Subject: New product: parcel arm on a cart

Hello all,

We sell handling equipment to parcel depots from our catalogue. Depots keep asking for a robot they can wheel to whichever chute is short of hands. We want a six-axis collaborative arm with a suction gripper on a wheeled pedestal, 500 a year.

It handles 20 kg including the gripper, for two shifts a day, at 1.5 m from the arm's upright axis, gripping parcels from above at 0.4 to 1.6 m over the floor or from the side. The smallest are 100 x 100 mm. The three large joints should do 100°/s and the wrists 180°/s. Base and wrists should turn 300° either way, and the tool should return within 0.5 mm.

The cart must pass a 1.25 m doorway at its widest point, and weigh at most 450 kg for the goods lifts. Staff set it up without tools. It must not tip, even in an emergency stop. People walk all round it, so it has to see them coming. Stops follow IEC 60204-1, and a power cut may drop neither arm nor parcel. Halls are dusty and get wiped down: IP54 for the arm.

Supply is 230 V, 1,200 W at most. Use our usual control box: 460 x 449 x 254 mm, 12 kg, 750 W, giving the arm 48 V at 16 A. The tool face is ISO 9409-1-80-6-M8. The arm must also bolt to our existing benches: six M10 on a 210 mm circle and two 8 mm pins.

Parts and labour should stay under €30,000. We have machining, sheet metal, welding, coating and electronics assembly in house, and the usual foundries, forges, moulders, extruders, printing bureaus and drive suppliers within reach.

Regards,
Product management

**Design reasoning**

**1. What 20 kg at arm's length asks**

The links are 862, 728.7 and 159.3 mm, so the wrist centre reaches 1,750 mm. The shoulder axis stands 1,302 mm above the floor, between the lowest and highest parcels. With the gripper pointing down, the arm reaches about 1.6 m out at both 0.4 and 1.6 m height.

Stretched level, the load alone gives 20 x 9.81 x 1.75 = 343 N m at the shoulder. With the arm's own weight I estimate 660 N m there and 270 at the elbow, to be tested. Gripping at 0.4 m height and 1.5 m out, the upper arm lies nearly level, while the load and the wrist links, 27 kg, come in by 0.25 m: at most 660 - 27 x 9.81 x 0.25 = 594 N m, since the forearm's weight comes in too.

**2. Three drive sizes for six axes**

Six tailored drives would fit each axis closely, but six sets of gears, motors and boards at 500 a year work against the cost target. Three sizes do it. Large and medium also share shaft bearings, brake star and encoders.

| Axes | Gear | Motor | Rated / peak | Worst load |
|---|---|---|---|---|
| base, shoulder | 120:1 | 6.9 N m, 2,400 rpm | 586 / 738 N m | 660 at full stretch |
| elbow | 100:1 | 3.5 N m, 2,500 rpm | 280 / 433 N m | 270 |
| three wrists | 100:1 | 0.8 N m, 3,500 rpm | 64 / 107 N m | 64 with the load 326 mm off the axis |

- **Gears.** Strain wave gears give the ratio in one stage around a cable bore. The flexspline is held, so the large motor makes 121 turns per joint turn: 6.9 x 121 x 0.8 = 668 N m, and the gear's 586 sets the rating.
- **Base.** It sees no weight about its own axis, but its bearing carries the shoulder's moment, so it takes the same drive.
- **Bearings.** Each gear unit has a crossed roller bearing. The large one runs on a 130 mm circle, so a brake stop's 1,119 N m is a couple of 1,119 / 0.13 = 8.6 kN, to be checked against the unit's moment rating.
- **Encoders.** Each joint has one on the motor and one on the output, which sees the gear's wind-up.

Gear, motor, brake and board form a cartridge that is tested on the bench and pushed into its housing from the output side. Built straight into the casting, a bad drive would only show up in a finished joint.

**3. A brake that slips under a blow**

A solenoid holds a pin clear of a six-lug star. Without power the pin drops between the lugs, and the star slips between friction washers. In the large size that is 2 x 0.35 x 410 N x 25.7 mm = 7.4 N m, or 895 N m at the joint, and up to 895 / 0.8 = 1,119 N m when the load drives the gear against its friction. This holds the 660 N m load and stays under the gear's 1,530 N m momentary limit. A rigid pin would pass the whole blow to gear and cart.

**4. Housings, tubes and joints**

The seven housings are sand cast in A356 from six patterns; both outer wrist links use the same one. Their rooms are wider than their mouths, which sand cores allow. Milling from solid would waste most of each block, and die-casting tools are hard to repay at this volume. Walls are 6, 5 and 4 mm.

The arm tubes are 6061, turned from seamless tube. The upper one is 150 mm across with a 5 mm wall along its straight part: a brake stop bends it with 1,119,000 / 79,900 mm³ = 14 MPa, so stiffness governs. Separate turned ends are bonded in, then screwed at the root and pinned at the tip.

Bolted flanges would need screw access all round each joint. Instead eighteen face teeth carry the torque, and a split 7075 collar with 30° faces pulls the rims together with two screws. One wide tooth and a pin prevent wrong clocking. Rubber bands seal the collars, and foam seals the caps.

**5. Nine cups, nine hoses**

A 100 mm parcel covers only some of the nine cups, so each has its own valve. A 40 mm cup at 0.8 bar holds up to 1,257 mm² x 0.08 = 100 N. The valves are bistable, and the pump set has a tank and non-return valve, so a power cut leaves the parcel held until leaks use up the vacuum; how long that takes has to be tested.

Valves at the gripper would need only one hose, but they take 0.6 kg from the payload and more outputs than the tool socket has. I keep them in the cabinet. Nine 5 mm hoses make an 18 mm bundle, which cannot pass the wrist's 10 mm bore, so it runs outside with a loop at every axis. A spring reel draws back the base's reserve. Power and data run inside, through the hollow shafts.

**6. A cart that stands on its feet**

- **Column.** The column is 220 x 6 steel tube, 813 mm long. At 660 N m its bending moves the wrist 0.2 mm; a 120 x 6 post would give 1.3 mm.
- **Arm seat.** It is a separate machined plate bedded on epoxy, so the large weldment needs no machining there.
- **Plinth.** A 15 mm deck on box beams, 1,000 mm square.
- **Feet.** Pedals on the castors screw down four rubber-soled feet by up to 24 mm: 14 to the floor and 10 to lift and level. They stand at least 426 - 16 = 410 mm from the middle. I estimate that the floor's reaction moves 205 mm out at full load and 350 to 390 mm in a shoulder brake stop.
- **Counterweight.** That margin is thin, so an 80 x 60 x 900 bar lies in the rear beam: 34 kg. Section 9 says where it isn't enough.
- **Scanners.** Two stand on the deck. The cabinet hides the floor before the nose from them, so a third hangs under the deck and looks out below the skirt.

Cabinet and plinth are laser-cut, bent and sawn steel, welded and powder coated, which needs no forming tools. A 492 x 594 hatch passes the control box.

**7. Making and assembly**

1. Weld and coat the plinth and column; bolt on the castors.
2. Mount equipment and deck brackets, lower the cabinet over the column and fix it from below. Add the scanners and the mains plug, and bed the arm seat.
3. Build each rotor with its brake, close it into the motor carrier, add gear, encoders and board, and test.
4. Push the cartridges into their housings; bond the tube ends.
5. Bolt down the foot and work outward: plug the harness, mesh the teeth, close the collar, fit the band.
6. Add tool end, gripper, caps and hoses.

**8. Service**

- A coupling opens after its band and two collar screws; then its plug can be pulled. A joint has one at each end.
- With the cartridge out, a drive board comes off with hand tools after its cable bridge and the brass encoder nut.
- Scanners come out with the cabinet in place.

**9. Check against the brief**

The changes called for below are not yet in the model: it still has the wrist, elbow and shoulder drives of section 2, the 750 W control box, and the present hose loops, tool lead, brake pins and downward plug at the foot, and it lacks the kink guards and the joint speed limits that keep all four feet down.

- **20 kg at 1.5 m:** to be tested. Low parcels take the shoulder to as much as 594 N m, against its rated 586 and its peak of 738, so there and at full stretch the arm may pass but not dwell. The life of gears and bearings at two shifts a day isn't shown: it has to be worked out from the mean torque and speed of a working cycle.
- **Gripping from the side:** missed for the heaviest parcels. Beyond 326 mm from a wrist axis, 20 kg exceeds the wrist's rating, so payload falls with offset. Wrist 1 needs a stronger drive, sized for the deepest parcel; wrist 2 carries no weight here, as its axis stands upright. Shoulder and elbow, already about at their ratings, must be sized again for the heavier wrist.
- **Heights:** met, about 1.6 m out at both ends.
- **100 mm parcels:** met by single-cup control; grip on rough board to be tested.
- **Speed:** met with light loads, at 119, 149 and 208°/s; missed when lifting 20 kg far out. There 100°/s takes up to 594 N m x 1.75 rad/s = 1,040 W at the shoulder, and the whole control box has 750 W. Lowering is slower too: the peak leaves 738 - 594 = 144 N m to stop within the planner's 0.6 s, and the load alone takes at least 20 x 1.5² x 1.75 / 0.6 = 131, without the arm. Question to the buyer: may it lift and lower slower there, or may drive, box and supply grow?
- **300° of turn:** missed in daily work. The joints turn 360° either way, but the hose loops bend tightly far out and may kink, so daily work stays within half a turn of the normal pose. The lead to the tool also flexes more than is usual. Longer hose loops with kink guards, and a longer tool lead, must be worked out and tested through 300°.
- **0.5 mm return, IP54:** to be tested.
- **Doorway:** met, 1,128 mm over the raised pedals.
- **Mass:** met. The specification's estimate is 330 kg; the pieces as drawn add up to about 380 kg.
- **Tool-free set-up:** met, by pedals at the feet and an earthed plug on the mains lead, whose bare wires would call for a screwdriver.
- **Tipping:** missed at full speed. A power cut with shoulder, elbow and base all at full speed and load could lift two feet about 30 mm, so the planner must limit joint speeds together, and the safety board must enforce that limit. Speeds that keep all four feet down have to be worked out and tested, and may slow work far out.
- **Stops, power cut:** a scanner orders a category 2 stop and a button category 1. Brakes and valves hold without power; to be tested. Missed above about half speed, where the brake pin may bend, so brakes are tested after such a stop. The pin must be thick enough for a full-speed stop, worked out from the star's blow; it may need a larger solenoid.
- **People all round:** three scanners; coverage to be tested.
- **Supply:** met, 750 + 150 + 250 = 1,150 W.
- **Control box, tool face, bench pattern:** met, with the 460 x 449 x 254 box, a flange to ISO 9409-1-80-6-M8, and six bolt holes and two pin seats on 210 mm. But the arm's plug leaves the foot downward: the buyer must say whether the benches have an opening there. If not, the foot needs a side outlet.
- **Cost:** not costed; parts and labour must be added up against the €30,000. Three drive sizes, shared kits, a repeated casting and sheet steel without forming tools serve it.
- **500 a year:** the chosen processes suit it.

design.py (build123d, millimetres) builds the pieces and their assembly, and ends with product, the parts list, where each made piece names the folder of its shop programs. Its other words: bodies: what moves as one, the first standing still; joins: how the copies of a body hold; joints: a tree, each at 0 in the pose drawn; couples: gears, screws, belts and cables; cables: drawn only; order: each copy with the way it comes from, and how far; show: about six seconds of the product at work; yearly: how many are made in a year; spec: the ratings, loads, sizes and flows of such a product; drives: what moves each axis; tools: tool points with their payload; harnesses: wires and cables with their ends, holds and runs, cut to length. Part 1 of 5:

FILE: design.py
"""Six-axis collaborative arm with a nine-cup suction gripper, on a wheeled pedestal."""

import functools
import math
from collections import defaultdict

from build123d import *


# Links
SHOULDER_HEIGHT, UPPER_ARM, FOREARM = 236.3, 862, 728.7
UPPER_ARM_OFFSET, FOREARM_OFFSET, WRIST_OFFSET = 263, 39, 201  # sideways from axis 1
WRIST_LINK, TOOL_LINK = 159.3, 154.3
POSE = {"base": 9.5, "shoulder": 39.3, "elbow": -117.6, "wrist 1": 15.4, "wrist 2": 117, "wrist 3": -105}  # from upright
UPRIGHT = {"shoulder": -90, "wrist 1": -90}  # what the controller reads on the upright arm
TRAVEL, PAYLOAD = 360, 20
BUS_AMPS, WRIST_AMPS = 16, 10  # the supply's limit, and the fuse in the elbow

# Joints: large (axes 1 and 2), medium (axis 3), small (axes 4 to 6)
JOINT_SIZES = {
    "name": ("Large", "Medium", "Small"),
    "kit": ("Arm", "Arm", "Wrist"),  # large and medium joints share bearings, brake and encoders
    "r": (90, 75, 50),  # housing
    "wall": (6, 5, 4),
    "haunch": (45, 35, 30),  # slope of the web behind a cast coupling
    "gap": (8.5, 7.5, 6),  # half the width of a seal band
    "collar_r": (88, 73, 48.5),  # split collar
    "rim_r": (73, 61, 38.5),  # coupling rim
    "neck_r": (69, 57.5, 36),
    "bore_r": (63, 52, 32.5),
    "rim_t": (3.3, 2.8, 2.2),
    "tooth_h": (1.6, 1.4, 1),  # face teeth
    "tooth_w": (4, 3.4, 2.6),
    "collar_screw": ((6, 25), (5, 20), (4, 16)),
    "collar_screw_r": (80, 67, 43.5),
    "collar_lug": (11, 9, 7),
    "gear": (40, 32, 20),  # strain wave gear: pitch circle in tenths of an inch
    "ratio": (120, 100, 100),
    "gear_z": (10, 9, 7.5),
    "gear_len": (36, 30, 20),
    "gear_r": (85, 71, 46),
    "race_r": (65, 54, 34),
    "roller": (7, 6, 3.5),
    "spline_r": (51, 41, 25.5),
    "hat_t": (4, 3.5, 2.5),
    "cam_len": (16, 12, 8),
    "gear_screw": ((6, 50), (5, 45), (3, 30)),
    "gear_screw_r": (79, 66, 42),
    "out_screw": ((6, 20), (5, 16), (3, 12)),
    "out_screw_r": (57, 47, 29),
    "out_screws": (12, 12, 12),
    "flange_t": (7, 6, 4),  # motor carrier
    "carrier_r": (71.5, 57.5, 37.5),
    "ledge_r": (72, 60.5, 38.3),  # tapped ledge in the housing
    "ledge_h": (18, 19, 13),
    "stator_r": (64, 50, 30),  # frameless motor
    "air_gap_r": (49, 37.5, 21.5),
    "hub_r": (36, 31, 16.5),
    "stack": (38, 22, 16),
    "winding": (6.5, 6, 4.5),
    "lead_slot": (16, 16, 11),
    "journal_r": (20, 20, 10),  # hollow motor shaft
    "hollow_r": (16, 16, 8),
    "cam_seat_r": (22, 22, 11),
    "key": (5, 5, 3),
    "seal": ((50, 62, 5), (50, 62, 5), (25, 32, 4)),
    "brake_seat_r": (22, 22, 12),
    "bearing_r": (26, 26, 16),
    "front_z": (6, 6, 4),
    "sleeve_r": (14, 14, 7),
    "sleeve_bore_r": (12, 12, 5),
    "guide_r": (12, 12, 6),
    "code_pitch": (0.75, 0.75, 0.5),  # thread of the output encoder's nut
    "washer_r": (29, 29, 16),  # pin brake
    "star_r": (43, 43, 27),
    "star_t": (2.5, 2.5, 1.5),
    "spring_h": (2, 2, 1.5),
    "spring_force": (410, 280, 130),
    "groove_w": (4, 4, 3),
    "nut_h": (5, 5, 3.5),
    "pin_at": (39, 39, 25),
    "pin_d": (4, 4, 2.5),
    "solenoid_d": (16, 16, 11),
    "nose_d": (8, 8, 5),
    "tracks": ((20.5, 28), (20.5, 28), (10, 17)),  # master and nonius track of the encoders
    "reader_r": (24.3, 24.3, 13.5),
    "poles": ((64, 1.28), (64, 1.28), (32, 1.5)),  # pairs on the master track, width
    "stage_angle": (115, 135, 145),  # power stage on the drive board
    "switch_r": (35.5, 35.5, 20.7),
    "motor_plug_r": (47, 47, 30),
    "sleeve_plug": ((48, 27), (43, 27), (27, 24)),  # sockets as radius and angle
    "branch_plug": ((48, -18), (43, -18), (27, -24)),
    "brake_plug": ((46, 250), (45, 250), (27, 247)),
    "heat_plug": ((54, 74), (38, 80), (23, 83)),
    "motor": ((6.9, 2400, 38), (3.5, 2500, 22), (0.8, 3500, 8)),  # rated N m, rpm, A
    "gear_torque": ((586, 802, 1530), (281, 433, 841), (64, 107, 191)),  # N m: mean, repeated peak and at rest, momentary peak
    "torque": ((586, 738), (280, 433), (64, 107)),  # N m: the lesser of the gear's mean and the motor's rating through a gear that loses a fifth; the drive's limit
    "speed": (120, 150, 210),
}
TEETH, FLANK, WIDE_TOOTH, TIP_GAP, LAND_GAP = 18, 30, 2, 0.3, 0.2  # tips and lands stand clear, so that the flanks wedge
CLOCK_PIN, CLOCK_PROUD, CLOCK_NOTCH = (3, 10), 5, (4, 6)  # a pin keeps a coupling from closing in a wrong tooth
COLLAR_SPLIT, BAND_PROUD, BAND_LIP, LIP_SQUEEZE, BAND_GRIP = 3, 0.3, 1.2, 0.3, 0.3
GEAR_SCREWS, GEAR_SCREW_START, KEEPER_ANGLES = 12, 15, (90, 270)
SEAT_PLAY, END_FLOAT, NUT_NOTCH_D, NUT_NOTCH_DEPTH = 0.03, 0.5, 4, 1.5
BEARING_W, BALL_R, WASHER_T, SHIELD_T, STANDOFF_H, BOARD_T = 7, 1.6, 1, 4, 15, 1.6
POSTS, POST_START, STAR_LUGS, PIN_STROKE, SOLENOID_H, BRAKE_LEAD_HOLE = 3, 60, 6, 3, 13, 8
CODE_GAP, CODE_T, SLEEVE_PRESS, MOTOR_PEGS = 1.5, 2.4, 0.06, (-2.3, 10.9)
HEAT_BLOCK, HEAT_SCREWS, HEAT_SEAT, GAP_PAD = (12, 52, 14), 44, 7, (12, 37, 1.2)
BUS_TVS, TOOL_BUS_TVS = (6.4, 0.5), (5.4, 0)  # from a bus socket's data pins to their TVS array, ahead and aside
BRIDGE_POST, BRIDGE_T, BRIDGE_ARM, BRIDGE_HUB_R, BRIDGE_HOLE_R = 10, 2, 6, 9, 5.5
CODE_NUT_H, CODE_NUT_WALL, CODE_NUT_NOTCH = 3, 3.5, 1
BUSH_BORE, WRIST_BUSH_BORE, TOOL_BUSH_BORE, BUSH_LEN, BUSH_FLANGE, BUSH_SQUEEZE = 6.5, 5, 3.5, 4, (2, 1.5), 0.1
TUBE_FLANGE_T, TUBE_WEB, TUBE_SCREW, TUBE_SCREW_SUNK, BOND_LINE = 11, 4, (5, 16), 5.5, 0.05  # ends of the tubes
CAP_HEAD = {2.5: 4.5, 3: 5.5, 4: 7, 5: 8.5, 6: 10, 8: 13, 10: 16}  # ISO 4762
CAP_KEY = {2.5: 2, 3: 2.5, 4: 3, 5: 4, 6: 5, 8: 6, 10: 8}
CLEAR = {2.5: 2.9, 3: 3.4, 4: 4.5, 5: 5.5, 6: 6.6, 8: 9, 10: 11}
SUNK_HEAD = 2.24  # ISO 10642, in diameters
G18 = 9.73  # G1/8 pipe thread
PITCH = {2.5: 0.45, 3: 0.5, 4: 0.7, 5: 0.8, 6: 1, 8: 1.25, 10: 1.5, G18: 0.907}


class Sizes:
    def __init__(self, **sizes):
        vars(self).update(sizes)


def joint_size(column):
    """One column of the table, with its heights stacked up from the output coupling."""
    s = Sizes(**{name: row[column] for name, row in JOINT_SIZES.items()})
    s.root_t = s.rim_t + (s.rim_r - s.neck_r) * math.tan(math.radians(FLANK))
    s.hat_z = s.gear_z + s.gear_len
    s.carrier_z = s.hat_z + s.hat_t
    s.seat_z = s.carrier_z + s.flange_t
    s.seal_z = s.seat_z - min(s.seal[2], s.flange_t - 1)
    s.head_z = s.gear_z + s.gear_screw[0] + 0.5
    s.cam_z = s.front_z + BEARING_W + 1
    s.stack_z = s.seat_z + 1.5 + s.winding
    s.hub_z = s.stack_z + s.stack + 3.5
    s.star_z = s.hub_z + s.spring_h + 2 * WASHER_T
    s.nut_z = s.star_z + s.star_t + 2 * WASHER_T
    s.rear_z = s.nut_z + s.nut_h + 1
    s.shield_z = s.rear_z - 2
    s.code_z = s.rear_z + BEARING_W + 2
    s.board_z = s.shield_z + SHIELD_T + STANDOFF_H
    s.track_z = s.board_z - CODE_GAP
    s.output_track_z = s.board_z + BOARD_T + CODE_GAP
    s.code_seat_r, s.code_nut_z = s.sleeve_r - 0.5, s.output_track_z + CODE_T
    s.code_thread = s.code_nut_z + CODE_NUT_H, s.code_nut_z - 1.5 * s.code_pitch
    s.bridge_z = s.board_z + BOARD_T + BRIDGE_POST
    s.pilot_z = s.hat_z + 1.2
    s.tie_angle = (s.sleeve_plug[1] + s.branch_plug[1]) / 2
    s.groove_r = s.journal_r + 0.15
    s.nut_r = s.bearing_r - 0.5
    s.socket_r, s.socket_bore_r, s.socket_z = s.gear_screw_r + 6, s.gear_screw_r - 5, s.gap + TUBE_FLANGE_T
    s.window_t = s.wall - 1
    s.post_r = s.carrier_r - 3.75
    s.gear_thread = s.head_z + s.gear_screw[1] - s.seat_z + 2 * PITCH[s.gear_screw[0]]
    s.collar_thread = s.collar_screw[1] - s.collar_lug
    return s


LARGE, MEDIUM, SMALL = map(joint_size, range(3))
BUSHES = {  # radius of the hole, bore
    "Tube bush": (LARGE.sleeve_bore_r, BUSH_BORE), "Forearm bush": (LARGE.sleeve_bore_r, WRIST_BUSH_BORE),
    "Bridge bush": (BRIDGE_HOLE_R, BUSH_BORE), "Wrist bush": (BRIDGE_HOLE_R, WRIST_BUSH_BORE), "Tool bush": (BRIDGE_HOLE_R, TOOL_BUSH_BORE),
}

# Housings: main and branch run from the couplings to the crossing of the two axes
BASE = Sizes(s=LARGE, main=142.3, branch=134, lid=60, slope=24, blend=20, edge=6, drive=True)
WRIST = Sizes(s=SMALL, main=97.3, branch=62, lid=35, slope=24, blend=5, edge=4, drive=True)
SHOULDER_CAP = Sizes(name="Shoulder", bend=66, seat=54, slope=35, shift=3.9, a=75.5, b=71.5, dome=40)
ELBOW_CAP = Sizes(name="Elbow", bend=58, seat=30, slope=34, shift=7, a=74, b=57, dome=None)  # let into the bend, whose skin it carries on
WRIST_CAP = Sizes(name="Wrist", bend=70, seat=23, slope=42, shift=1.5, a=47.5, b=36, dome=12)
SHOULDER = Sizes(s=LARGE, main=UPPER_ARM_OFFSET - BASE.branch, branch=119, throat=14, cap=SHOULDER_CAP, drive=True)
ELBOW = Sizes(s=MEDIUM, main=128, branch=92, throat=4, cap=ELBOW_CAP, drive=True)  # its cap faces away
KNUCKLE = Sizes(s=MEDIUM, main=UPPER_ARM_OFFSET - FOREARM_OFFSET - ELBOW.main, branch=90, throat=4, cap=ELBOW_CAP, drive=False)
CUFF = Sizes(s=SMALL, main=WRIST_OFFSET - FOREARM_OFFSET - WRIST.branch, branch=73, throat=14, cap=WRIST_CAP, drive=True)
CAP_WALL, CAP_INSET, CAP_BARB, CAP_BARB_ARC, CAP_REBATE = 2.4, 8, 0.75, 30, (1.2, 3)
CAP_SEAM, CAP_DRAFT, CAP_SKIRT_T, CAP_TONGUE = 0.3, 1, 1.7, 48
GASKET_T, CAP_GAP = 2, 1.4  # the foam is squeezed by 30%
GASKET_INSET, PRY_NOTCH = 2, (8, 1.2)  # a blade lifts the cap outside the gasket, on the domed caps beside a barb

# Tubes: radius, distance from the root coupling, blend
UPPER_ARM_LEN = UPPER_ARM - SHOULDER.branch - ELBOW.branch
FOREARM_LEN = FOREARM - KNUCKLE.branch - CUFF.branch
UPPER_ARM_ROWS = ((90, 18, 20), (79, 58, 150), (75, 165, 2000))
FOREARM_ROWS = ((75, 30, 200), (57.5, 180, 900), (50, 535, 1000))
UPPER_ARM_BORE = ((74, 58), (70.5, 130), (70, 130))  # from the root as far as a boring bar reaches; the last radius is the stock's
FOREARM_BORE = ((61, 115), (59.5, 130), (47, 130))
TUBE_SCREW_ANGLES, TUBE_PIN_ANGLES = (10, *range(45, 360, 30)), (20, *range(90, 360, 60))  # one stands out of step, so that an end fits one way only
TUBE_PIN, TUBE_STEP, SPIGOT_WALL = (4, 8), 0.5, 4
UPPER_ARM_TUBE = Sizes(name="Upper arm", root=LARGE, tip=MEDIUM, length=UPPER_ARM_LEN, rows=UPPER_ARM_ROWS, bore=UPPER_ARM_BORE, pins=42, bush="Tube bush")
FOREARM_TUBE = Sizes(name="Forearm", root=MEDIUM, tip=SMALL, length=FOREARM_LEN, rows=FOREARM_ROWS, bore=FOREARM_BORE, pins=33, bush="Forearm bush")

# Foot: six M10 on a 210 circle and two 8 mm pins, the arm's standard mounting face
FOOT_H = SHOULDER_HEIGHT - BASE.main
FOOT_R, FOOT_RIM, FOOT_CONE, FOOT_BOLT_R, FOOT_BOLTS, FOOT_TURN = 122.5, 15, 68, 105, 6, -4
FOOT_POCKET_R, FOOT_POCKET_Z, FOOT_POCKET_FLARE, FOOT_PIN_D, FOOT_PIN_ANGLES = 12, 20, 35, 8, (90, 270)
FOOT_SEAT_Z, FOOT_SEAT_D, FOOT_SLOT = 10, 18, 2
FOOT_WEB_Z, FOOT_WEB_T, FOOT_CAVITY_R, ARM_SOCKET_D = 30, 5, 92, 20
LIGHT_RING_H, LIGHT_RING_R, LIGHT_LEAD_R, LIGHT_LEAD_D = 5, 76, 81, 6

# Tool end: ISO 9409-1-80-6-M8
TOOL_LEN = TOOL_LINK - WRIST.main
TOOL_FLANGE_T, TOOL_BOLT_R, TOOL_BOLTS, TOOL_RECESS_R, TOOL_RECESS_H, TOOL_PIN_D = 13, 40, 6, 25, 6, 8
TOOL_WEB_Z, SENSOR_Z, SENSOR_R, SENSOR_SCREW_R, SENSOR_BACK_R = 26, 31, 34, 17, 27
SENSOR_H = TOOL_LEN - TOOL_FLANGE_T - SENSOR_Z
SENSOR_PIN, SENSOR_BACK_PIN, SENSOR_FRONT_PIN = (5, 10), (-SENSOR_BACK_R, 0), (0, 20)  # a dowel in each face of the sensor takes the torque
SENSOR_SEAL, SENSOR_PILOT_Z = (67, 2.5), SENSOR_Z + 8  # an O-ring, bore x cord, seals the sensor in its pilot
SENSOR_GROOVE_R, SENSOR_GROOVE = SENSOR_R + 2, (SENSOR_Z + 3, SENSOR_Z + 6.3)
TOOL_BOARD_R, TOOL_POST_R, TOOL_POST_H, TOOL_SOCKET_Z, SENSOR_LEAD_R = 23, 19, 5, 15, 27.5
TOOL_PLUG = (12, 12)  # aside, to leave room for a loop of its lead

# Gripper
ADAPTER_W, ADAPTER_PLATE_T, ADAPTER_T, ADAPTER_SEAT = 126, 20, 34, 9
ADAPTER_SPIGOT_R, ADAPTER_SPIGOT_H, ADAPTER_PIN_DEPTH = TOOL_RECESS_R - 0.03, 4, 12
NECK_R, NECK_TIP_R, NECK_LEN, NECK_STRAIGHT, NECK_BORE_R = 51, 38, 64, 30, 27
NECK_ROOT_SCREW_R, NECK_TIP_SCREW_R, NECK_WINDOW, NECK_WINDOW_H, NECK_FLOOR, NECK_PILOT_D = 20, 32.5, 18, 22, 8, 20
CUP_PLATE_W, CUP_PLATE_T, CUP_PITCH, CUP_LEN = 136, 15, 58, 59
OUTER_CUP = Sizes(lip=27, fold=24.5, waist=22, folds=4, stem=9)
INNER_CUP = Sizes(lip=20, fold=18.5, waist=11, folds=3, stem=14)
HOSE_D, FITTING_H, FITTING_REACH = 5, 14, 21
STRAP_W, STRAP_T, STRAP_EYE_R, STRAP_GAP = 16, 2, 9.2, 20
SADDLE_R, SADDLE_T, SADDLE_BRIDGE, SADDLE_SLOT = 15, 2, (12, 16, 7), (9, 2)  # bonded tie mounts

# Plinth
CASTOR_H, CASTOR_BASE, CASTOR_TRACK, CASTOR_HOLES, CASTOR_STUD = 120, 906, 852, 72, 32
CASTOR_PLATE, CASTOR_PLATE_T, CASTOR_TAIL = 88, 20, 13
RACE_R, KINGPIN_R, KINGPIN_H = 30, 15, 14
WHEEL_R, WHEEL_W, WHEEL_GAP, WHEEL_TRAIL, AXLE_D, AXLE_HEAD = 37.5, 38, 10, 45, 8, (13, 4)
FORK_Z, FORK_W, FORK_T, FORK_R, FORK_NOSE, FORK_WAIST, FORK_TAIL, FORK_EYE_R = -36, 52, 4, 36, -43, 30, 39, 13
FORK_EDGE = ((FORK_NOSE - 1, -45), (-22, -64), (24, -85))  # from the nose down toward the axle
CASTOR_FOOT_X, CASTOR_FOOT_R, CASTOR_LIFT, CASTOR_SOLE_T, CASTOR_SPINDLE, SPINDLE_NUT = -16, 14, 14, 3, (10, 61), (17, 10)
CASTOR_STROKE = CASTOR_LIFT + 10  # the feet go past the wheels, to carry and level the cart
LEVER_W, LEVER_T, LEVER_PIVOT, LEVER_ROD, LEVER_PIN_R, LEVER_SWING = 58, 3, (-70, -28), (-116, 7), 4, 25
LEVER_TREAD = ((-84, 24), (-110, 22), (-138, 14))
LEVER_CHEEK = ((-125, -5), (-101, -4), (-92, -18), (-77, -36), (-62, -36), (-62, -21), (-83, -4))
LEVER_TURNS, CASTOR_SWIVEL = (0, 90, 90, 180), (-86, 142, 90, 219)  # the pedals point sideways at the nose, and back at the rear
PLINTH_W, PLINTH_H, PLINTH_CORNER, DECK_EDGE, SEAM = 1000, 100, 28, 5, 0.5
DECK_T, SKIRT_T, PAD_T, PAD_W = 15, 3, 5, 86
DECK_Z = CASTOR_H + PLINTH_H
CROSS_BEAM, CROSS_BEAM_X, CROSS_BEAM_LEN, LONG_BEAM, LONG_BEAM_Y = (100, 80, 4), 440, 940, (80, 80, 4), 80
LONG_BEAM_LEN = 2 * CROSS_BEAM_X - CROSS_BEAM[0]
COUNTERWEIGHT = (80, 60, 900)  # a bar in the rear beam, against the arm's braking moment over the nose
SKIRT_SCREWS = ((-260, 45), (260, 45))
COLUMN_X, COLUMN_D, COLUMN_WALL, MOUNT_T, MOUNT_Z = -277, 220, 6, 18, 1066
COLUMN_FLANGE_T, MOUNT_PILOT, MOUNT_PIN_DEPTH = 15, (60, 4), 12  # the arm's seat is machined loose, and screwed to a flange on the column
MOUNT_SCREW, MOUNT_SCREW_R, MOUNT_SCREW_SUNK = (10, 20), 82, 10
COLUMN_LEN = MOUNT_Z - MOUNT_T - COLUMN_FLANGE_T - DECK_Z
COLUMN_HOLE_Z, COLUMN_HOLE_D, MOUNT_BORE_R, GUSSET = 80, 40, 54, (55, 160, 8)
COLUMN_GROMMET_T = 8
GUSSET_ANGLES = (-90, -30, 30, 90)

# Cabinet
NOSE_X, REAR_X, CABINET_R, CABINET_Z, CABINET_TOP, SHEET_T = -168, 418, 258, 231, 898, 2
DOOR_X, DOOR_Z, DOOR_W, DOOR_H, DOOR_CORNER, DOOR_GAP = 100, 563, 464, 598, 8, 2
HINGE_PIVOT, HINGE_PITCH, HINGE_LEAF_H, HINGE_R, HINGE_PIN_D, DOOR_SWING = (12, 7), 440, 20, 4, 5, 95  # pivot: from the door's edge, and behind it
LATCH_AT, LATCH_SCREWS, LATCH_PLATE = (311, 520), ((-14, 22), (14, 22)), (90, 34, 3)
HATCH_AT, HATCH_W, HATCH_H, HATCH_LAP, HATCH_SCREW_PITCH = (150, DOOR_Z), 492, 594, 16, 270  # on the far side; the control box opens and comes out here
NOTCH_X, NOTCH_Y, NOTCH_Z = 347, -184, 314
KICK_H, KICK_END, TAB, BRACKET_T, BRACKET_LEN = 28, NOTCH_X - 10, (30, 30, 8), 4, 93
TAB_AT = ((-140, 239), (-140, -239), (315, 239), (315, -239))
TAB_HOLE_D, TAB_WASHER = 8, (6.4, 12, 1.6)  # play for a welded cabinet
RISER_R, RISER_T, RISER_TOP = 128, 3, 1080
GUIDE_AT, GUIDE_HOLE_D = (-147, 132), 56  # a bell mouth for the hoses, behind the riser
GUIDE_BORE_R, GUIDE_FLARE, GUIDE_R, GUIDE_H, GUIDE_NECK, GUIDE_SCREW, GUIDE_SCREW_R = 16, 30, 49, 28, 12, (4, 12), 39
GLAND_AT, GLAND_D, MAINS_D = (-108, 250), 16, 7  # rear panel, below the scanners' plane
FAN_AT, FAN_W, FAN_HOLES, STOP_AT, VENT_AT, PANEL_HOLE = (120, 800), 120, 105, (-195, 820), (-50, 390), 22.3  # rear panel
PORT_D, REAR_PORT_AT, FAR_PORT_AT = 24, (-62, 250), (-140, 290)  # for the pendant's and the far scanner's cables
SCANNER_AT, SCANNER_W, SCANNER_H, SCANNER_HOOD, SCANNER_SCREWS = (424, -262), 101, 44, (36, 43, 44), 44
FAR_SCANNER_AT = (-15, 430)  # watches what the cabinet hides from the first
NOSE_SCANNER_AT, HANGER_DROP, DECK_PORT_AT = (-220, 310), 40, (-195, 195)  # hangs under the deck, and looks out below the skirt at the floor before the nose

# Equipment: place on the deck, size
CONTROL_BOX = Sizes(at=(150, 95), size=(460, 254, 449))
COMPUTER = Sizes(at=(235, -165), size=(150, 70, 260))
PUMP = Sizes(at=(20, -175), size=(190, 110, 370), tank=220)
VALVES = Sizes(at=(-175, -160), size=(120, 40, 60))
TRAY = Sizes(at=(135, 35), size=(440, 400, 96), t=1, lip=(380, 10, 25))  # under the cabinet's top, for the hoses' reserve; its lip's width, radius and drop
RETRACTOR = Sizes(at=(196, 0), r=26, h=26, screws=((0, -18), (0, 18)), rope=16)  # in the tray; draws the hoses back through their guide
BREAKER_BOX = Sizes(at=(-150, 615), size=(160, 140, 70), screws=(130, 110))  # on the rear panel, its switch outside
PENDANT = Sizes(at=(100, 460), size=(300, 231, 50), holder=(200, 51, 32))  # stands in a channel on the rear panel
MAINS_PLUG = Sizes(at=(130, 355), turn=25, d=38, flats=34, length=45, pin=(4.8, 19), pitch=19)  # lies on the deck, below the scanners' plane
EARTH = Sizes(at=(380, -165), rear=(-220, 450), shell=(-152, 680), door=(-165, 60), collar=(16, 4), washer_t=0.7, ring_t=0.8)  # a screw in the deck, studs in cabinet and door
LUG, LUG_T = 18, 3


# ---------------------------------------------------------------- sketches and features

UP = (Align.CENTER, Align.CENTER, Align.MIN)
DOWN = (Align.CENTER, Align.CENTER, Align.MAX)
FLIP = Rot(180, 0, 0)
piece = functools.cache


def polar(r, angle):
    return r * math.cos(math.radians(angle)), r * math.sin(math.radians(angle))


def circle_of(r, count, start=0):
    return [polar(r, start + 360 * k / count) for k in range(count)]


def square_of(width, height=None):
    return [(x * width / 2, y * (height or width) / 2) for x, y in ((-1, -1), (1, -1), (1, 1), (-1, 1))]


def section(*corners):
    """Half a section through (radius, z). A third number rounds that corner, or chamfers it if negative."""
    points = []
    for k, (r, z, *edge) in enumerate(corners):
        here = Vector(r, 0, z)
        if edge and edge[0] < 0:
            for other in (corners[k - 1], corners[(k + 1) % len(corners)]):
                points.append(here - (Vector(other[0], 0, other[1]) - here).normalized() * edge[0])
        else:
            points.append(here)
    face = Face(Wire.make_polygon(points))
    for r, z, *edge in corners:
        if edge and edge[0] > 0:
            face = face.fillet_2d(edge[0], [face.vertices().sort_by_distance((r, 0, z))[0]])
    return face


def ring(inner, outer, z0, z1, edge=0):
    return section((inner, z0), (outer, z0, edge), (outer, z1, edge), (inner, z1))


def drill(face, points, d, depth):
    """Holes down from a plane, or from a height."""
    with Locations(face if isinstance(face, Plane) else Plane.XY.offset(face)):
        with Locations(*points):
            Cylinder(d / 2, depth, align=DOWN, mode=Mode.SUBTRACT)


def tap_drill(d):
    return round(d - PITCH[d], 1)


def tap(face, points, d, depth):
    """Blind threads, drilled two pitches deeper."""
    drill(face, points, d, depth)
    drill(face, points, tap_drill(d), depth + 2 * PITCH[d])


def underside(z):
    return Plane((0, 0, z), (1, 0, 0), (0, 0, -1))


# ---------------------------------------------------------------- couplings


def tooth_width(s, k):
    return s.tooth_w + (WIDE_TOOTH if k == 0 else 0)


@piece
def coupling(s, toothed):
    """A rim with a 30 degree clamp face. It meets its mate on z = 0, with face teeth or with hollows."""
    run = 1 / math.tan(math.radians(FLANK))
    with BuildPart() as rim:
        revolve(section((s.bore_r, 0), (s.rim_r, 0), (s.rim_r, s.rim_t), (s.neck_r, s.root_t), (s.neck_r, s.gap), (s.bore_r, s.gap)), Axis.Z)
        tip = -s.tooth_h if toothed else s.tooth_h + TIP_GAP
        flanks = []
        for k in range(TEETH):
            root = tooth_width(s, k) / 2 + s.tooth_h * run
            top = root - abs(tip) * run
            corners = [(s.bore_r - 2, y, z) for y, z in ((-root, 0), (root, 0), (top, tip), (-top, tip))]
            flanks.append(Solid.extrude(Face(Wire.make_polygon(corners)), (s.rim_r - s.bore_r + 3, 0, 0)).rotate(Axis.Z, 360 * k / TEETH))
        add(flanks, mode=Mode.ADD if toothed else Mode.SUBTRACT)
        revolve(ring(s.bore_r, s.rim_r, -s.gap if toothed else LAND_GAP, 2 * s.gap), Axis.Z, mode=Mode.INTERSECT)
        if not toothed:
            drill(underside(0), [clock_pin(s)], *CLOCK_NOTCH)
    return rim.part


def clock_pin(s):
    return 0, s.bore_r


def ream_for_pin(s):
    d, length = CLOCK_PIN
    drill(length - CLOCK_PROUD, [clock_pin(s)], d - 0.02, length)


def collar_pocket(s):
    with BuildSketch() as pocket:
        with Locations((s.collar_screw_r + 5, 0)):
            SlotCenterToCenter(10, CAP_HEAD[s.collar_screw[0]] + 0.5)
    return pocket.sketch


@piece
def make_collar_half(s):
    half, lip, floor, slope = s.gap - 0.5, s.neck_r + 0.5, s.rim_r + 0.5, math.tan(math.radians(FLANK))
    mouth, bottom = s.root_t - 0.5 * slope, s.rim_t - 0.5 * slope
    d = s.collar_screw[0]
    with BuildPart() as collar:
        revolve(section((lip, -half), (s.collar_r, -half, -0.5), (s.collar_r, half, -0.5), (lip, half), (lip, mouth), (floor, bottom), (floor, -bottom), (lip, -mouth)), Axis.Z)
        cut = Plane.XZ.offset(-COLLAR_SPLIT / 2)
        split(bisect_by=cut, keep=Keep.BOTTOM)
        tap(cut, [(-s.collar_screw_r, 0)], d, s.collar_thread)
        drill(cut, [(s.collar_screw_r, 0)], CLEAR[d], s.collar_lug)
        with BuildSketch(Plane.XZ.offset(-s.collar_lug)):
            add(collar_pocket(s))
        extrude(amount=-s.r, mode=Mode.SUBTRACT)
    return collar.part


@piece
def make_seal_band(s):
    """It is stretched over the collar, and its lips lie on the machined faces of the two links, clear of their cast edges."""
    with BuildPart() as band:
        bore, tip, root = s.collar_r - BAND_GRIP, s.gap + LIP_SQUEEZE, s.gap + LIP_SQUEEZE - BAND_LIP
        half = [(bore, root), (bore + 0.3, tip), (bore + 0.8, tip), (s.r + BAND_PROUD, root)]
        revolve(section(*half, *[(r, -z) for r, z in half[::-1]]), Axis.Z)
    return band.part


# ---------------------------------------------------------------- housings


def branch_plane(h):
    """The branch's coupling, with z into the housing."""
    return Plane((h.branch, 0, h.main), (0, 0, 1), (-1, 0, 0))


def coupling_planes(h):
    return [branch_plane(h)] + ([] if h.drive else [Plane.XY])


def slant(h, distance, slope):
    return Plane((0, 0, h.main)).rotated((0, -slope, 0)).offset(distance)


def cap_plane(h):
    seat = slant(h, h.cap.seat, h.cap.slope)
    return seat.shift_origin(seat.origin + seat.x_dir * h.cap.shift)


def window(cap):
    return cap.a - CAP_INSET, (cap.a - CAP_INSET) * cap.b / cap.a


def rebate(cap):
    return [half + CAP_REBATE[0] for half in window(cap)]


def pry_notch(cap):
    return (0, cap.b - GASKET_INSET + PRY_NOTCH[0] / 2) if cap.dome else (-cap.a - PRY_NOTCH[0] / 2 + 0.5, 0)


def cap_pocket(cap):
    return cap.a + CAP_SEAM, cap.b + CAP_SEAM


def barb_root(h):
    return 0.2 - CAP_GAP - h.s.window_t


@piece
def lidded_body(h, inset):
    """A barrel with a slanted lid, and a branch that blends into its side."""
    r, gap = h.s.r - inset, h.s.gap
    lid = slant(h, h.lid * math.cos(math.radians(h.slope)) - inset, h.slope)
    with BuildPart() as body:
        with Locations(Location((0, 0, gap), (0, 0, 180))):
            Cylinder(r, h.main + 2 * r, align=UP)
        with Locations(Plane((0, 0, h.main), (0, 0, -1), (1, 0, 0))):
            Cone(0.94 * h.s.r - inset, r, h.branch - gap, align=UP)
        fillet(body.edges().filter_by(GeomType.BSPLINE), h.blend)
        split(bisect_by=lid, keep=Keep.BOTTOM)
        fillet(body.faces().filter_by(lid)[0].edges(), max(h.edge - inset, 3))
    return body.part


@piece
def full_bend(h, inset):
    """A round section carried through a right angle: a full bend outside, a tight throat inside."""
    r, gap, weight = h.s.r - inset, h.s.gap, math.sqrt(0.5)
    rails = []
    for x, y in ((r, 0), (r, r), (0, r), (-r, r), (-r, 0), (-r, -r), (0, -r), (r, -r), (r, 0)):
        bend = ((h.throat + inset) * (r + x) + (h.cap.bend - inset) * (r - x)) / (2 * r)
        z = h.main - x
        rails.append([(x, y, gap), (x, y, z - bend), (x, y, z), (x + bend, y, z), (h.branch - gap, y, z)])
    arc, line = (1, weight, 1), (1, 1)
    skin = [
        Face.make_bezier_surface([rail[first : first + len(along)] for rail in rails[k : k + 3]], [[u * v for v in along] for u in arc])
        for k in (0, 2, 4, 6)
        for first, along in ((0, line), (1, arc), (3, line))
    ]
    for end in (Plane.XY.offset(gap), branch_plane(h).offset(gap)):
        skin.append(Face(Wire([Edge.make_circle(r, end, a, a + 90) for a in (0, 90, 180, 270)])))
    with BuildPart() as body:
        add(Solid(Shell(skin)))
    return body.part


@piece
def bent_body(h, inset):
    """The bend, with a flat for a domed cap. Its room ends under the cap's seat."""
    with BuildPart() as body:
        add(full_bend(h, inset))
        if h.cap.dome or inset:
            split(bisect_by=cap_plane(h).offset(-inset), keep=Keep.BOTTOM)
    return body.part


def housing_body(h, inset=0):
    return bent_body(h, inset) if hasattr(h, "cap") else lidded_body(h, inset)


@piece
def housing_room(h):
    """The cored room, less the ledge for the cartridge and the webs behind the couplings, which thicken toward the wall"""
    s = h.s
    mouth, reach = s.bore_r + 1, 3 * s.r
    with BuildPart() as room:
        add(housing_body(h, s.wall))
        for face in coupling_planes(h):
            with Locations(face.offset(s.gap + s.wall + 1)):
                Cone(mouth, mouth + reach / math.tan(math.radians(s.haunch)), reach, align=UP, mode=Mode.INTERSECT)
        if h.drive:
            split(bisect_by=Plane.XY.offset(s.seat_z + s.ledge_h), keep=Keep.TOP)
    return room.part


@piece
def make_housing(h):
    s = h.s
    with BuildPart() as housing:
        add(housing_body(h))
        add(housing_room(h), mode=Mode.SUBTRACT)
        with Locations(*coupling_planes(h)):
            Cylinder(s.bore_r, s.gap + s.wall + 2, align=UP, mode=Mode.SUBTRACT)
            add(coupling(s, False))
        if h.drive:  # seat of the cartridge
            top, seat = s.seat_z + s.ledge_h + 1, s.gear_r
            revolve(section((0, s.gap), (seat + 0.6, s.gap), (seat, s.gap + 0.6), (seat, s.seat_z), (s.ledge_r, s.seat_z, -0.5), (s.ledge_r, top), (0, top)), Axis.Z, mode=Mode.SUBTRACT)
            tap(underside(s.seat_z), gear_screws(s), s.gear_screw[0], s.gear_thread)
        if hasattr(h, "cap"):  # window under the cap
            if not h.cap.dome:
                with BuildSketch(cap_plane(h)):
                    Ellipse(*cap_pocket(h.cap))
                extrude(amount=s.r, mode=Mode.SUBTRACT)
            with BuildSketch(cap_plane(h)):
                Ellipse(*window(h.cap))
            extrude(amount=-s.wall - 1, mode=Mode.SUBTRACT)
            with BuildSketch(cap_plane(h).offset(-s.window_t)):  # a machined edge for the barbs
                Ellipse(*rebate(h.cap))
            extrude(amount=-CAP_REBATE[1], mode=Mode.SUBTRACT)
            drill(cap_plane(h).offset(s.r), [pry_notch(h.cap)], PRY_NOTCH[0], s.r + PRY_NOTCH[1])
    return housing.part


@piece
def make_cap(h):
    """An oval dome. Its skirt snaps behind the edge of the window."""
    a, dome, skirt = h.cap.a, h.cap.dome, window(h.cap)[0] - 0.15
    catch = barb_root(h)
    radius = (a * a + dome * dome) / (2 * dome)  # its rim lies in one plane
    height = lambda r, inset: 1 + dome - radius + math.sqrt((radius - inset) ** 2 - r * r)
    inner, under = skirt - CAP_SKIRT_T, height(skirt - CAP_SKIRT_T, CAP_WALL)
    with BuildPart() as cap:
        with BuildSketch(Plane.XZ):
            with BuildLine():
                ThreePointArc((0, height(0, 0)), (a / 2, height(a / 2, 0)), (a, 1))
                relief = [(a - 3, 0), (skirt + 2, height(skirt + 2, CAP_WALL)), (skirt + 0.8, height(skirt + 0.8, CAP_WALL)), (skirt + 0.6, 0)] if height(skirt, CAP_WALL) > 3 else []
                Polyline((a, 1), (a + 0.05, 0), *relief, (skirt, 0), (skirt - 0.1, catch), (skirt - 0.5, catch - 3), (inner + 0.3, catch - 3), (inner, under))
                ThreePointArc((inner, under), (a / 2, height(a / 2, CAP_WALL)), (0, height(0, CAP_WALL)))
                Line((0, height(0, CAP_WALL)), (0, height(0, 0)))
            make_face()
        revolve(axis=Axis.Z)
        barb = section((skirt - 1, catch), (skirt - 0.1, catch), (skirt + CAP_BARB, catch - 0.7), (skirt - 0.5, catch - 3), (skirt - 1, catch - 3))
        for side in (90, 270):
            revolve(barb.rotate(Axis.Z, side - CAP_BARB_ARC / 2), Axis.Z, CAP_BARB_ARC)
        scale(by=(1, h.cap.b / a, 1), about=(0, 0, 0))
    return cap.part


@piece
def oval(a, b, *rows):
    """A body through ellipses, each given by its height and by how far it lies inside a x b."""
    with BuildPart() as body:
        for z, inset in rows:
            with BuildSketch(Plane.XY.offset(z)):
                Ellipse(a - inset, b - inset)
        loft(ruled=True)
    return body.part


@piece
def make_wrapped_cap(h):
    """A piece of the bend's own skin. Its wall stands on the gasket in the housing's pocket, and two tongues snap behind the edge of the window."""
    cap, high, catch = h.cap, h.s.r, barb_root(h)
    seat, lean = cap_plane(h).offset(CAP_GAP).location.inverse(), high * math.tan(math.radians(CAP_DRAFT))
    with BuildPart() as room:
        add(seat * full_bend(h, CAP_WALL))
        add(oval(cap.a, cap.b, (-1, CAP_WALL), (high, CAP_WALL + lean)), mode=Mode.INTERSECT)
    with BuildPart() as tongues:
        add(oval(*window(cap), (catch - 3, 0.65), (catch - 0.7, 0.15 - CAP_BARB), (catch, 0.25), (1, 0.15)))
        add(oval(*window(cap), (0, -CAP_BARB), (high, -CAP_BARB - 0.6 * lean)))
        add(oval(*window(cap), (catch - 4, CAP_SKIRT_T), (high, CAP_SKIRT_T + 0.6 * lean)), mode=Mode.SUBTRACT)
        with BuildSketch(Plane.XZ):
            Polygon((-CAP_TONGUE / 2, catch - 4), (CAP_TONGUE / 2, catch - 4), (CAP_TONGUE / 2 + lean, high), (-CAP_TONGUE / 2 - lean, high), align=None)
        extrude(amount=high, both=True, mode=Mode.INTERSECT)
    with BuildPart() as shell:
        add(seat * full_bend(h, 0))
        add(oval(cap.a, cap.b, (0, 0), (high, lean)), mode=Mode.INTERSECT)
        add(room.part, mode=Mode.SUBTRACT)
        add(tongues.part & seat * full_bend(h, CAP_WALL / 2))
    return shell.part


def gasket_ovals(cap):
    inset = GASKET_INSET if cap.dome else CAP_SEAM
    return (cap.a - inset, cap.b - inset), [v + 0.3 for v in window(cap)]


@piece
def make_cap_gasket(cap):
    outer, inner = gasket_ovals(cap)
    with BuildPart() as gasket:
        with BuildSketch():
            Ellipse(*outer)
            Ellipse(*inner, mode=Mode.SUBTRACT)
        extrude(amount=GASKET_T)
    return gasket.part


# ---------------------------------------------------------------- tubes and foot


def tube_screws(t):
    return [polar(t.root.gear_screw_r, a) for a in TUBE_SCREW_ANGLES]


def tip_seat(t):
    """Radius of the bore that takes the tip's spigot, and its depth from the coupling."""
    return t.bore[-1][0] + TUBE_STEP, t.pins + 2 * TUBE_PIN[0]


def tube_pins(t):
    """Where the pins enter the tube, in the frame of its tip."""
    return [Rot(0, 0, a) * Pos(t.tip.r, 0, t.pins) * Rot(0, 90, 0) for a in TUBE_PIN_ANGLES]


def tip_frame(t):
    return underside(t.length).location


def drill_for_pins(places):
    d, length = TUBE_PIN
    with Locations(*places):
        Cylinder(d / 2, 3 * length, mode=Mode.SUBTRACT)


@piece
def make_tube(t):
    s, end, (seat, depth) = t.root, t.length - t.tip.gap, tip_seat(t)
    socket = (s.socket_bore_r, s.socket_z), (s.socket_r, s.socket_z), (s.socket_r, s.gap, -0.5)
    with BuildPart() as tube:
        revolve(section((s.r, s.gap), *t.rows, (t.tip.r, end), (seat, end, -0.5), (seat, t.length - depth), (seat - TUBE_STEP, t.length - depth), *t.bore[::-1], *socket), Axis.Z)
        tap(underside(s.socket_z), [(x, -y) for x, y in tube_screws(t)], TUBE_SCREW[0], tube_thread())
        drill_for_pins([tip_frame(t) * place for place in tube_pins(t)])
    return tube.part


def tube_thread():
    return TUBE_SCREW[1] + TUBE_SCREW_SUNK - TUBE_FLANGE_T + 2


def tube_end(s, *corners):
    """A coupling whose web takes a cable bush."""
    revolve(section((LARGE.sleeve_bore_r, 0, -0.5), (s.bore_r, 0), (s.bore_r, s.gap), *corners, (s.bore_r - 3, TUBE_WEB), (LARGE.sleeve_bore_r, TUBE_WEB)), Axis.Z)
    add(coupling(s, True))
    ream_for_pin(s)


@piece
def make_tube_root(t):
    """Screwed into the tube's wide end, under the collar"""
    s, d = t.root, TUBE_SCREW[0]
    with BuildPart() as end:
        tube_end(s, (s.socket_r - BOND_LINE, s.gap), (s.socket_r - BOND_LINE, s.socket_z, -0.6), (s.bore_r - 3, s.socket_z))
        drill(s.socket_z, tube_screws(t), CLEAR[d], TUBE_FLANGE_T)
        drill(s.gap + TUBE_SCREW_SUNK, tube_screws(t), CAP_HEAD[d] + 0.5, TUBE_SCREW_SUNK)
    return end.part


@piece
def make_tube_tip(t):
    """Bonded into the tube's narrow end, and pinned"""
    s, (seat, depth) = t.tip, tip_seat(t)
    outer, inner, floor = seat - BOND_LINE, seat - SPIGOT_WALL, s.gap + s.wall + 2
    with BuildPart() as end:
        tube_end(s, (outer, s.gap), (outer, depth, -0.2), (inner, depth), (inner, floor, 2), (s.bore_r - 3, floor))
        drill_for_pins(tube_pins(t))
    return end.part


def foot_pocket():
    """Plan of a bolt pocket: round at the back, opening outward."""
    x, y = polar(FOOT_POCKET_R, 90 + FOOT_POCKET_FLARE)
    dx, dy = polar(40, FOOT_POCKET_FLARE)
    x += FOOT_BOLT_R
    back = Edge.make_three_point_arc((x, y), (FOOT_BOLT_R - FOOT_POCKET_R, 0), (x, -y))
    return Face(Wire([back, *Wire.make_polygon([(x, -y), (x + dx, -y - dy), (x + dx, y + dy), (x, y)], close=False).edges()]))


def foot_slot():
    """The second pin only clocks the foot"""
    with BuildSketch() as slot:
        with Locations(polar(FOOT_BOLT_R, FOOT_PIN_ANGLES[1])):
            SlotCenterToCenter(FOOT_SLOT, FOOT_PIN_D + 0.05, rotation=FOOT_PIN_ANGLES[1])
    return slot.sketch


def foot_web_holes():
    return circle_of(LIGHT_LEAD_R / 2, 2, 90)

@piece
def make_foot():
    s, top, floor = LARGE, FOOT_H - LARGE.gap, FOOT_WEB_Z + FOOT_WEB_T
    ledge = top - LIGHT_RING_H
    with BuildPart() as foot:
        revolve(
            section(
                (0, FOOT_WEB_Z), (FOOT_CAVITY_R - 6, FOOT_WEB_Z, 2), (FOOT_CAVITY_R, 0), (FOOT_R, 0, -1), (FOOT_R, FOOT_RIM, 4), (s.r, FOOT_CONE, 15),
                (s.r, ledge), (LIGHT_RING_R, ledge), (LIGHT_RING_R, top), (s.bore_r, top), (s.bore_r, floor, 2), (0, floor),
            ),
            Axis.Z,
        )
        with Locations(underside(FOOT_H)):
            add(coupling(s, False))
        with BuildSketch(Plane.XY.offset(FOOT_POCKET_Z)):
            with PolarLocations(0, FOOT_BOLTS):
                add(foot_pocket())
        extrude(amount=FOOT_H, dir=(0, 0, 1), mode=Mode.SUBTRACT)
        drill(FOOT_POCKET_Z, circle_of(FOOT_BOLT_R, FOOT_BOLTS), CLEAR[10], FOOT_POCKET_Z)
        drill(FOOT_POCKET_Z, circle_of(FOOT_BOLT_R, FOOT_BOLTS), FOOT_SEAT_D, FOOT_POCKET_Z - FOOT_SEAT_Z)
        drill(underside(0), [polar(FOOT_BOLT_R, FOOT_PIN_ANGLES[0])], FOOT_PIN_D + 0.03, 10)
        with BuildSketch(underside(0)):
            add(foot_slot())
        extrude(amount=-10, mode=Mode.SUBTRACT)
        drill(floor, [(0, 0)], ARM_SOCKET_D, FOOT_WEB_T)  # M20 x 1.5 for the arm's socket
        drill(ledge, [polar(LIGHT_LEAD_R, 90), *foot_web_holes()], LIGHT_LEAD_D, ledge - FOOT_WEB_Z + 1)
    return foot.part


@piece
def make_light_ring():
    with BuildPart() as lamp:
        revolve(ring(LIGHT_RING_R + 0.1, LARGE.r + BAND_PROUD, 0, LIGHT_RING_H), Axis.Z)
    return lamp.part


# ---------------------------------------------------------------- drive cartridge, z = 0 at its output coupling


def gear_screws(s):
    return circle_of(s.gear_screw_r, GEAR_SCREWS, GEAR_SCREW_START)


def keepers(s):
    return [polar(s.gear_screw_r, a) for a in KEEPER_ANGLES]


def keeper_length(s):
    return {LARGE: 40, MEDIUM: 35, SMALL: 20}[s]


def keeper_seat(s):
    return s.seat_z - 0.5 - keeper_length(s)


def out_screws(s):
    return circle_of(s.out_screw_r, s.out_screws, 180 / s.out_screws)


def posts(s):
    return circle_of(s.post_r, POSTS, POST_START)


def bearing_seat(s):
    return s.bearing_r + SEAT_PLAY / 2


def race(s, play=0):
    z, half = s.gear_z + 0.55 * s.gear_len, s.roller / math.sqrt(2) - play
    return section((s.race_r - half, z), (s.race_r, z - half), (s.race_r + half, z), (s.race_r, z + half))


@piece
def make_output_flange(s):
    boss, pilot, seat = s.front_z + BEARING_W, s.spline_r - 0.02, s.sleeve_r + 1
    with BuildPart() as flange:
        revolve(
            section(
                (seat, 0, -0.3), (s.bore_r, 0), (s.bore_r, s.gap), (s.neck_r, s.gap), (s.neck_r, s.gear_z - 0.5), (s.race_r - 1, s.gear_z - 0.5), (s.race_r - 1, s.gear_z),
                (pilot, s.gear_z), (pilot, s.gear_z + 2, -0.4), (s.bearing_r + 3, s.gear_z + 2), (s.bearing_r + 3, boss), (bearing_seat(s), boss, -0.4),
                (bearing_seat(s), s.front_z), (s.bearing_r - 1.5, s.front_z), (s.bearing_r - 1.5, s.front_z - 1), (seat, s.front_z - 1),
            ),
            Axis.Z,
        )
        add(coupling(s, True))
        drill(s.gear_z, out_screws(s), CLEAR[s.out_screw[0]], s.gear_z)
        ream_for_pin(s)
    return flange.part


@piece
def make_cable_sleeve(s):
    """Pressed into the output flange, and set square by its wide head."""
    seat, tip, end = s.sleeve_r + 1 + SLEEVE_PRESS / 2, s.code_seat_r - 0.02, s.code_thread[0]
    recess = [(s.sleeve_bore_r, BUSH_LEN - 1.5), (s.guide_r, BUSH_LEN - 1.5)] * (s.guide_r > s.sleeve_bore_r)  # the guide lies flush with a narrow bore
    with BuildPart() as sleeve:
        revolve(
            section(
                (s.guide_r, -2, -0.5), (seat + 8, -2), (seat + 8, 0), (seat, 0), (seat, s.front_z - 1, -0.3), (s.sleeve_r, s.front_z - 1),
                (s.sleeve_r, s.output_track_z), (tip, s.output_track_z), (tip, end, -0.3), (s.sleeve_bore_r, end, -0.5), *recess,
            ),
            Axis.Z,
        )
    return sleeve.part


@piece
def make_cable_bush(hole_r, bore=BUSH_BORE):
    """Its hole squeezes it onto the wires."""
    r, (lip, t) = hole_r + BUSH_SQUEEZE, BUSH_FLANGE
    with BuildPart() as bush:
        revolve(section((bore / 2, -BUSH_LEN, 1), (r, -BUSH_LEN, -0.5), (r, 0), (r + lip, 0), (r + lip, t), (bore / 2, t, 1)), Axis.Z)
    return bush.part


@piece
def make_sleeve_guide(s):
    """The wires turn in it, clear of the sleeve's edge."""
    r, (lip, t) = s.guide_r + 0.02, BUSH_FLANGE
    with BuildPart() as guide:
        revolve(section((r - 1, -BUSH_LEN, 0.5), (r, -BUSH_LEN, -0.3), (r, 0), (r + lip, 0), (r + lip, t), (r - 1, t, 2)), Axis.Z)
    return guide.part


@piece
def make_cable_bridge(s):
    """Its hub holds the sleeve's bus on the axis, and the branch's bus is tied to its free arm: no twist reaches a plug."""
    with BuildPart() as bridge:
        with BuildSketch() as plan:
            Circle(BRIDGE_HUB_R)
            with PolarLocations(s.post_r / 2, POSTS, POST_START):
                SlotCenterToCenter(s.post_r, BRIDGE_ARM)
            with PolarLocations(s.post_r / 2, 1, s.tie_angle):
                Rectangle(s.post_r, BRIDGE_ARM - 2)
            with PolarLocations(s.post_r, 1, s.tie_angle):  # keeps the tie on
                Circle(BRIDGE_ARM / 2 + 0.5)
            fillet(plan.vertices().sort_by_distance((0, 0, 0))[: 2 * POSTS + 2], 1.5)
        extrude(amount=BRIDGE_T)
        drill(BRIDGE_T, [(0, 0)], 2 * BRIDGE_HOLE_R, BRIDGE_T)
        drill(BRIDGE_T, posts(s), 3.2, BRIDGE_T)
    return bridge.part


@piece
def make_outer_ring(s):
    d = s.gear_screw[0]
    with BuildPart() as outer:
        revolve(ring(s.race_r + 0.4, s.gear_r - 0.02, s.gear_z, s.hat_z, -0.3), Axis.Z)
        revolve(race(s), Axis.Z, mode=Mode.SUBTRACT)
        revolve(ring(s.race_r, s.race_r + 3, s.gear_z, s.gear_z + 4), Axis.Z, mode=Mode.SUBTRACT)
        drill(s.hat_z, gear_screws(s), CLEAR[d], s.gear_len)
        drill(s.head_z, gear_screws(s), CAP_HEAD[d] + 0.4, s.gear_len)
        drill(s.hat_z, keepers(s), CLEAR[3], s.gear_len)
        drill(keeper_seat(s), keepers(s), CAP_HEAD[3] + 0.4, s.gear_len)
    return outer.part


@piece
def make_rollers(s):
    with BuildPart() as rollers:
        revolve(race(s, 0.04), Axis.Z)
    return rollers.part


@piece
def make_output_seal(s):
    r, z = s.race_r, s.gear_z
    with BuildPart() as seal:
        revolve(section((r + 3, z + 0.5), (r + 3, z + 4), (r + 2, z + 4), (r + 1.5, z + 1.5), (r + 0.2, z + 3.5), (r - 0.85, z + 3), (r + 0.6, z + 0.5)), Axis.Z)
    return seal.part


@piece
def make_circular_spline(s):
    d, length = s.out_screw
    with BuildPart() as spline:
        revolve(section((s.spline_r, s.gear_z, -0.5), (s.race_r - 0.4, s.gear_z, -0.3), (s.race_r - 0.4, s.hat_z - 1), (s.spline_r, s.hat_z - 1)), Axis.Z)
        revolve(race(s), Axis.Z, mode=Mode.SUBTRACT)
        drill(underside(s.gear_z), out_screws(s), d, length - s.gear_z + 2)
    return spline.part


@piece
def make_flexspline(s):
    outer, inner, mouth = s.spline_r - 0.1, s.spline_r - 0.9, s.cam_z - 0.5
    with BuildPart() as hat:
        revolve(
            section(
                (inner, mouth), (outer, mouth), (outer, s.hat_z + 0.4), (s.race_r + 1, s.hat_z + 0.4), (s.race_r + 1, s.hat_z), (s.gear_r - 0.05, s.hat_z),
                (s.gear_r - 0.05, s.carrier_z), (s.race_r + 1, s.carrier_z), (s.race_r + 1, s.hat_z + 0.8), (inner, s.hat_z + 0.8, 1),
            ),
            Axis.Z,
        )
        drill(s.carrier_z, gear_screws(s), CLEAR[s.gear_screw[0]], s.hat_t)
        drill(s.carrier_z, keepers(s), CLEAR[3], s.hat_t)
    return hat.part


@piece
def make_wave_generator(s):
    outer, top = s.spline_r - 1, s.cam_z + s.cam_len
    with BuildPart() as cam:
        revolve(section((s.cam_seat_r, s.cam_z), (outer, s.cam_z, -0.4), (outer, top, -0.4), (s.cam_seat_r, top, -0.5)), Axis.Z)
        for z in (s.cam_z, top - 2):  # between the rings of its flexible bearing
            revolve(ring(0.78 * outer, 0.95 * outer, z, z + 2), Axis.Z, mode=Mode.SUBTRACT)
        with Locations((s.cam_seat_r, 0, s.cam_z)):
            Box(0.8 * s.key + 0.4, s.key + 0.04, s.cam_len, align=UP, mode=Mode.SUBTRACT)
    return cam.part


def key_plane(s):
    """Floor of the DIN 6885 keyway."""
    return Plane((s.cam_seat_r - 0.6 * s.key, 0, s.cam_z + s.cam_len / 2 - 0.5), (0, 0, 1), (1, 0, 0))


@piece
def make_key(s):
    with BuildPart() as key:
        with BuildSketch():
            SlotOverall(s.cam_len - 2, s.key)
        extrude(amount=s.key)
    return key.part


def ground_radii(s):
    """Journals (a slip fit for retaining compound), seat of the wave generator, land of the seal."""
    return s.journal_r - SEAT_PLAY / 2, s.cam_seat_r + 0.015, s.seal[0] / 2


def groove_ends(s):
    return s.hub_z + 0.2 + s.groove_w / 2, s.rear_z + s.groove_w / 2


@piece
def make_motor_shaft(s, stock=0):
    journal, cam, land = (r + stock for r in ground_radii(s))
    hub, code = s.hub_r - 0.02, s.journal_r - 0.52
    shoulder, rotor, end = s.cam_z + s.cam_len, s.stack_z - 2, s.code_z + 3.5
    with BuildPart() as shaft:
        revolve(
            section(
                (s.hollow_r, s.front_z), (journal, s.front_z, -0.4), (journal, s.cam_z - 1), (cam, s.cam_z - 1, -0.3), (cam, shoulder), (land, shoulder, -0.6),
                (land, rotor - 2), (hub + 2, rotor - 2), (hub + 2, rotor), (hub, rotor), (hub, s.hub_z, -0.4), (s.brake_seat_r, s.hub_z),
                (s.brake_seat_r, s.rear_z, -0.4), (journal, s.rear_z), (journal, s.code_z, -0.2), (code, s.code_z), (code, end, -0.3), (s.hollow_r, end),
            ),
            Axis.Z,
        )
        with BuildSketch(key_plane(s)):
            SlotOverall(s.cam_len - 2, s.key - 0.02)  # P9
        extrude(amount=s.key, mode=Mode.SUBTRACT)
        low, high = groove_ends(s)
        for side in (1, -1):  # grooves for the tabs of the brake's spacers
            with BuildSketch(Plane((side * s.groove_r, 0, (low + high) / 2), (0, 0, 1), (side, 0, 0))):
                SlotCenterToCenter(high - low, s.groove_w)
            extrude(amount=s.brake_seat_r - s.groove_r, mode=Mode.SUBTRACT)
    return shaft.part


@piece
def make_motor_carrier(s):
    seat, seal, lip = s.stator_r + 0.025, s.seal[1] / 2, s.seal[0] / 2 + 1
    pilot = s.race_r + 1 - SEAT_PLAY  # centres the gear on the motor
    with BuildPart() as carrier:
        revolve(
            section(
                (lip, s.pilot_z), (pilot, s.pilot_z, -0.3), (pilot, s.carrier_z),
                (s.gear_r - 0.08, s.carrier_z), (s.gear_r - 0.08, s.seat_z, -0.6), (s.carrier_r, s.seat_z), (s.carrier_r, s.shield_z, -0.5),
                (seat, s.shield_z, -0.5), (seat, s.stack_z), (seat - 1.2, s.stack_z), (seat - 1.2, s.seat_z), (seal, s.seat_z, -0.4),
                (seal, s.seal_z), (lip, s.seal_z),
            ),
            Axis.Z,
        )
        drill(s.seat_z, gear_screws(s), CLEAR[s.gear_screw[0]], s.flange_t)
        drill(s.seat_z, keepers(s), 3, s.flange_t)
        tap(s.shield_z, posts(s), 3, 7)
        with Locations((0, s.carrier_r, lead_floor(s))):  # the motor's leads leave here
            Box(s.lead_slot, 20, s.shield_z, align=UP, mode=Mode.SUBTRACT)
    return carrier.part
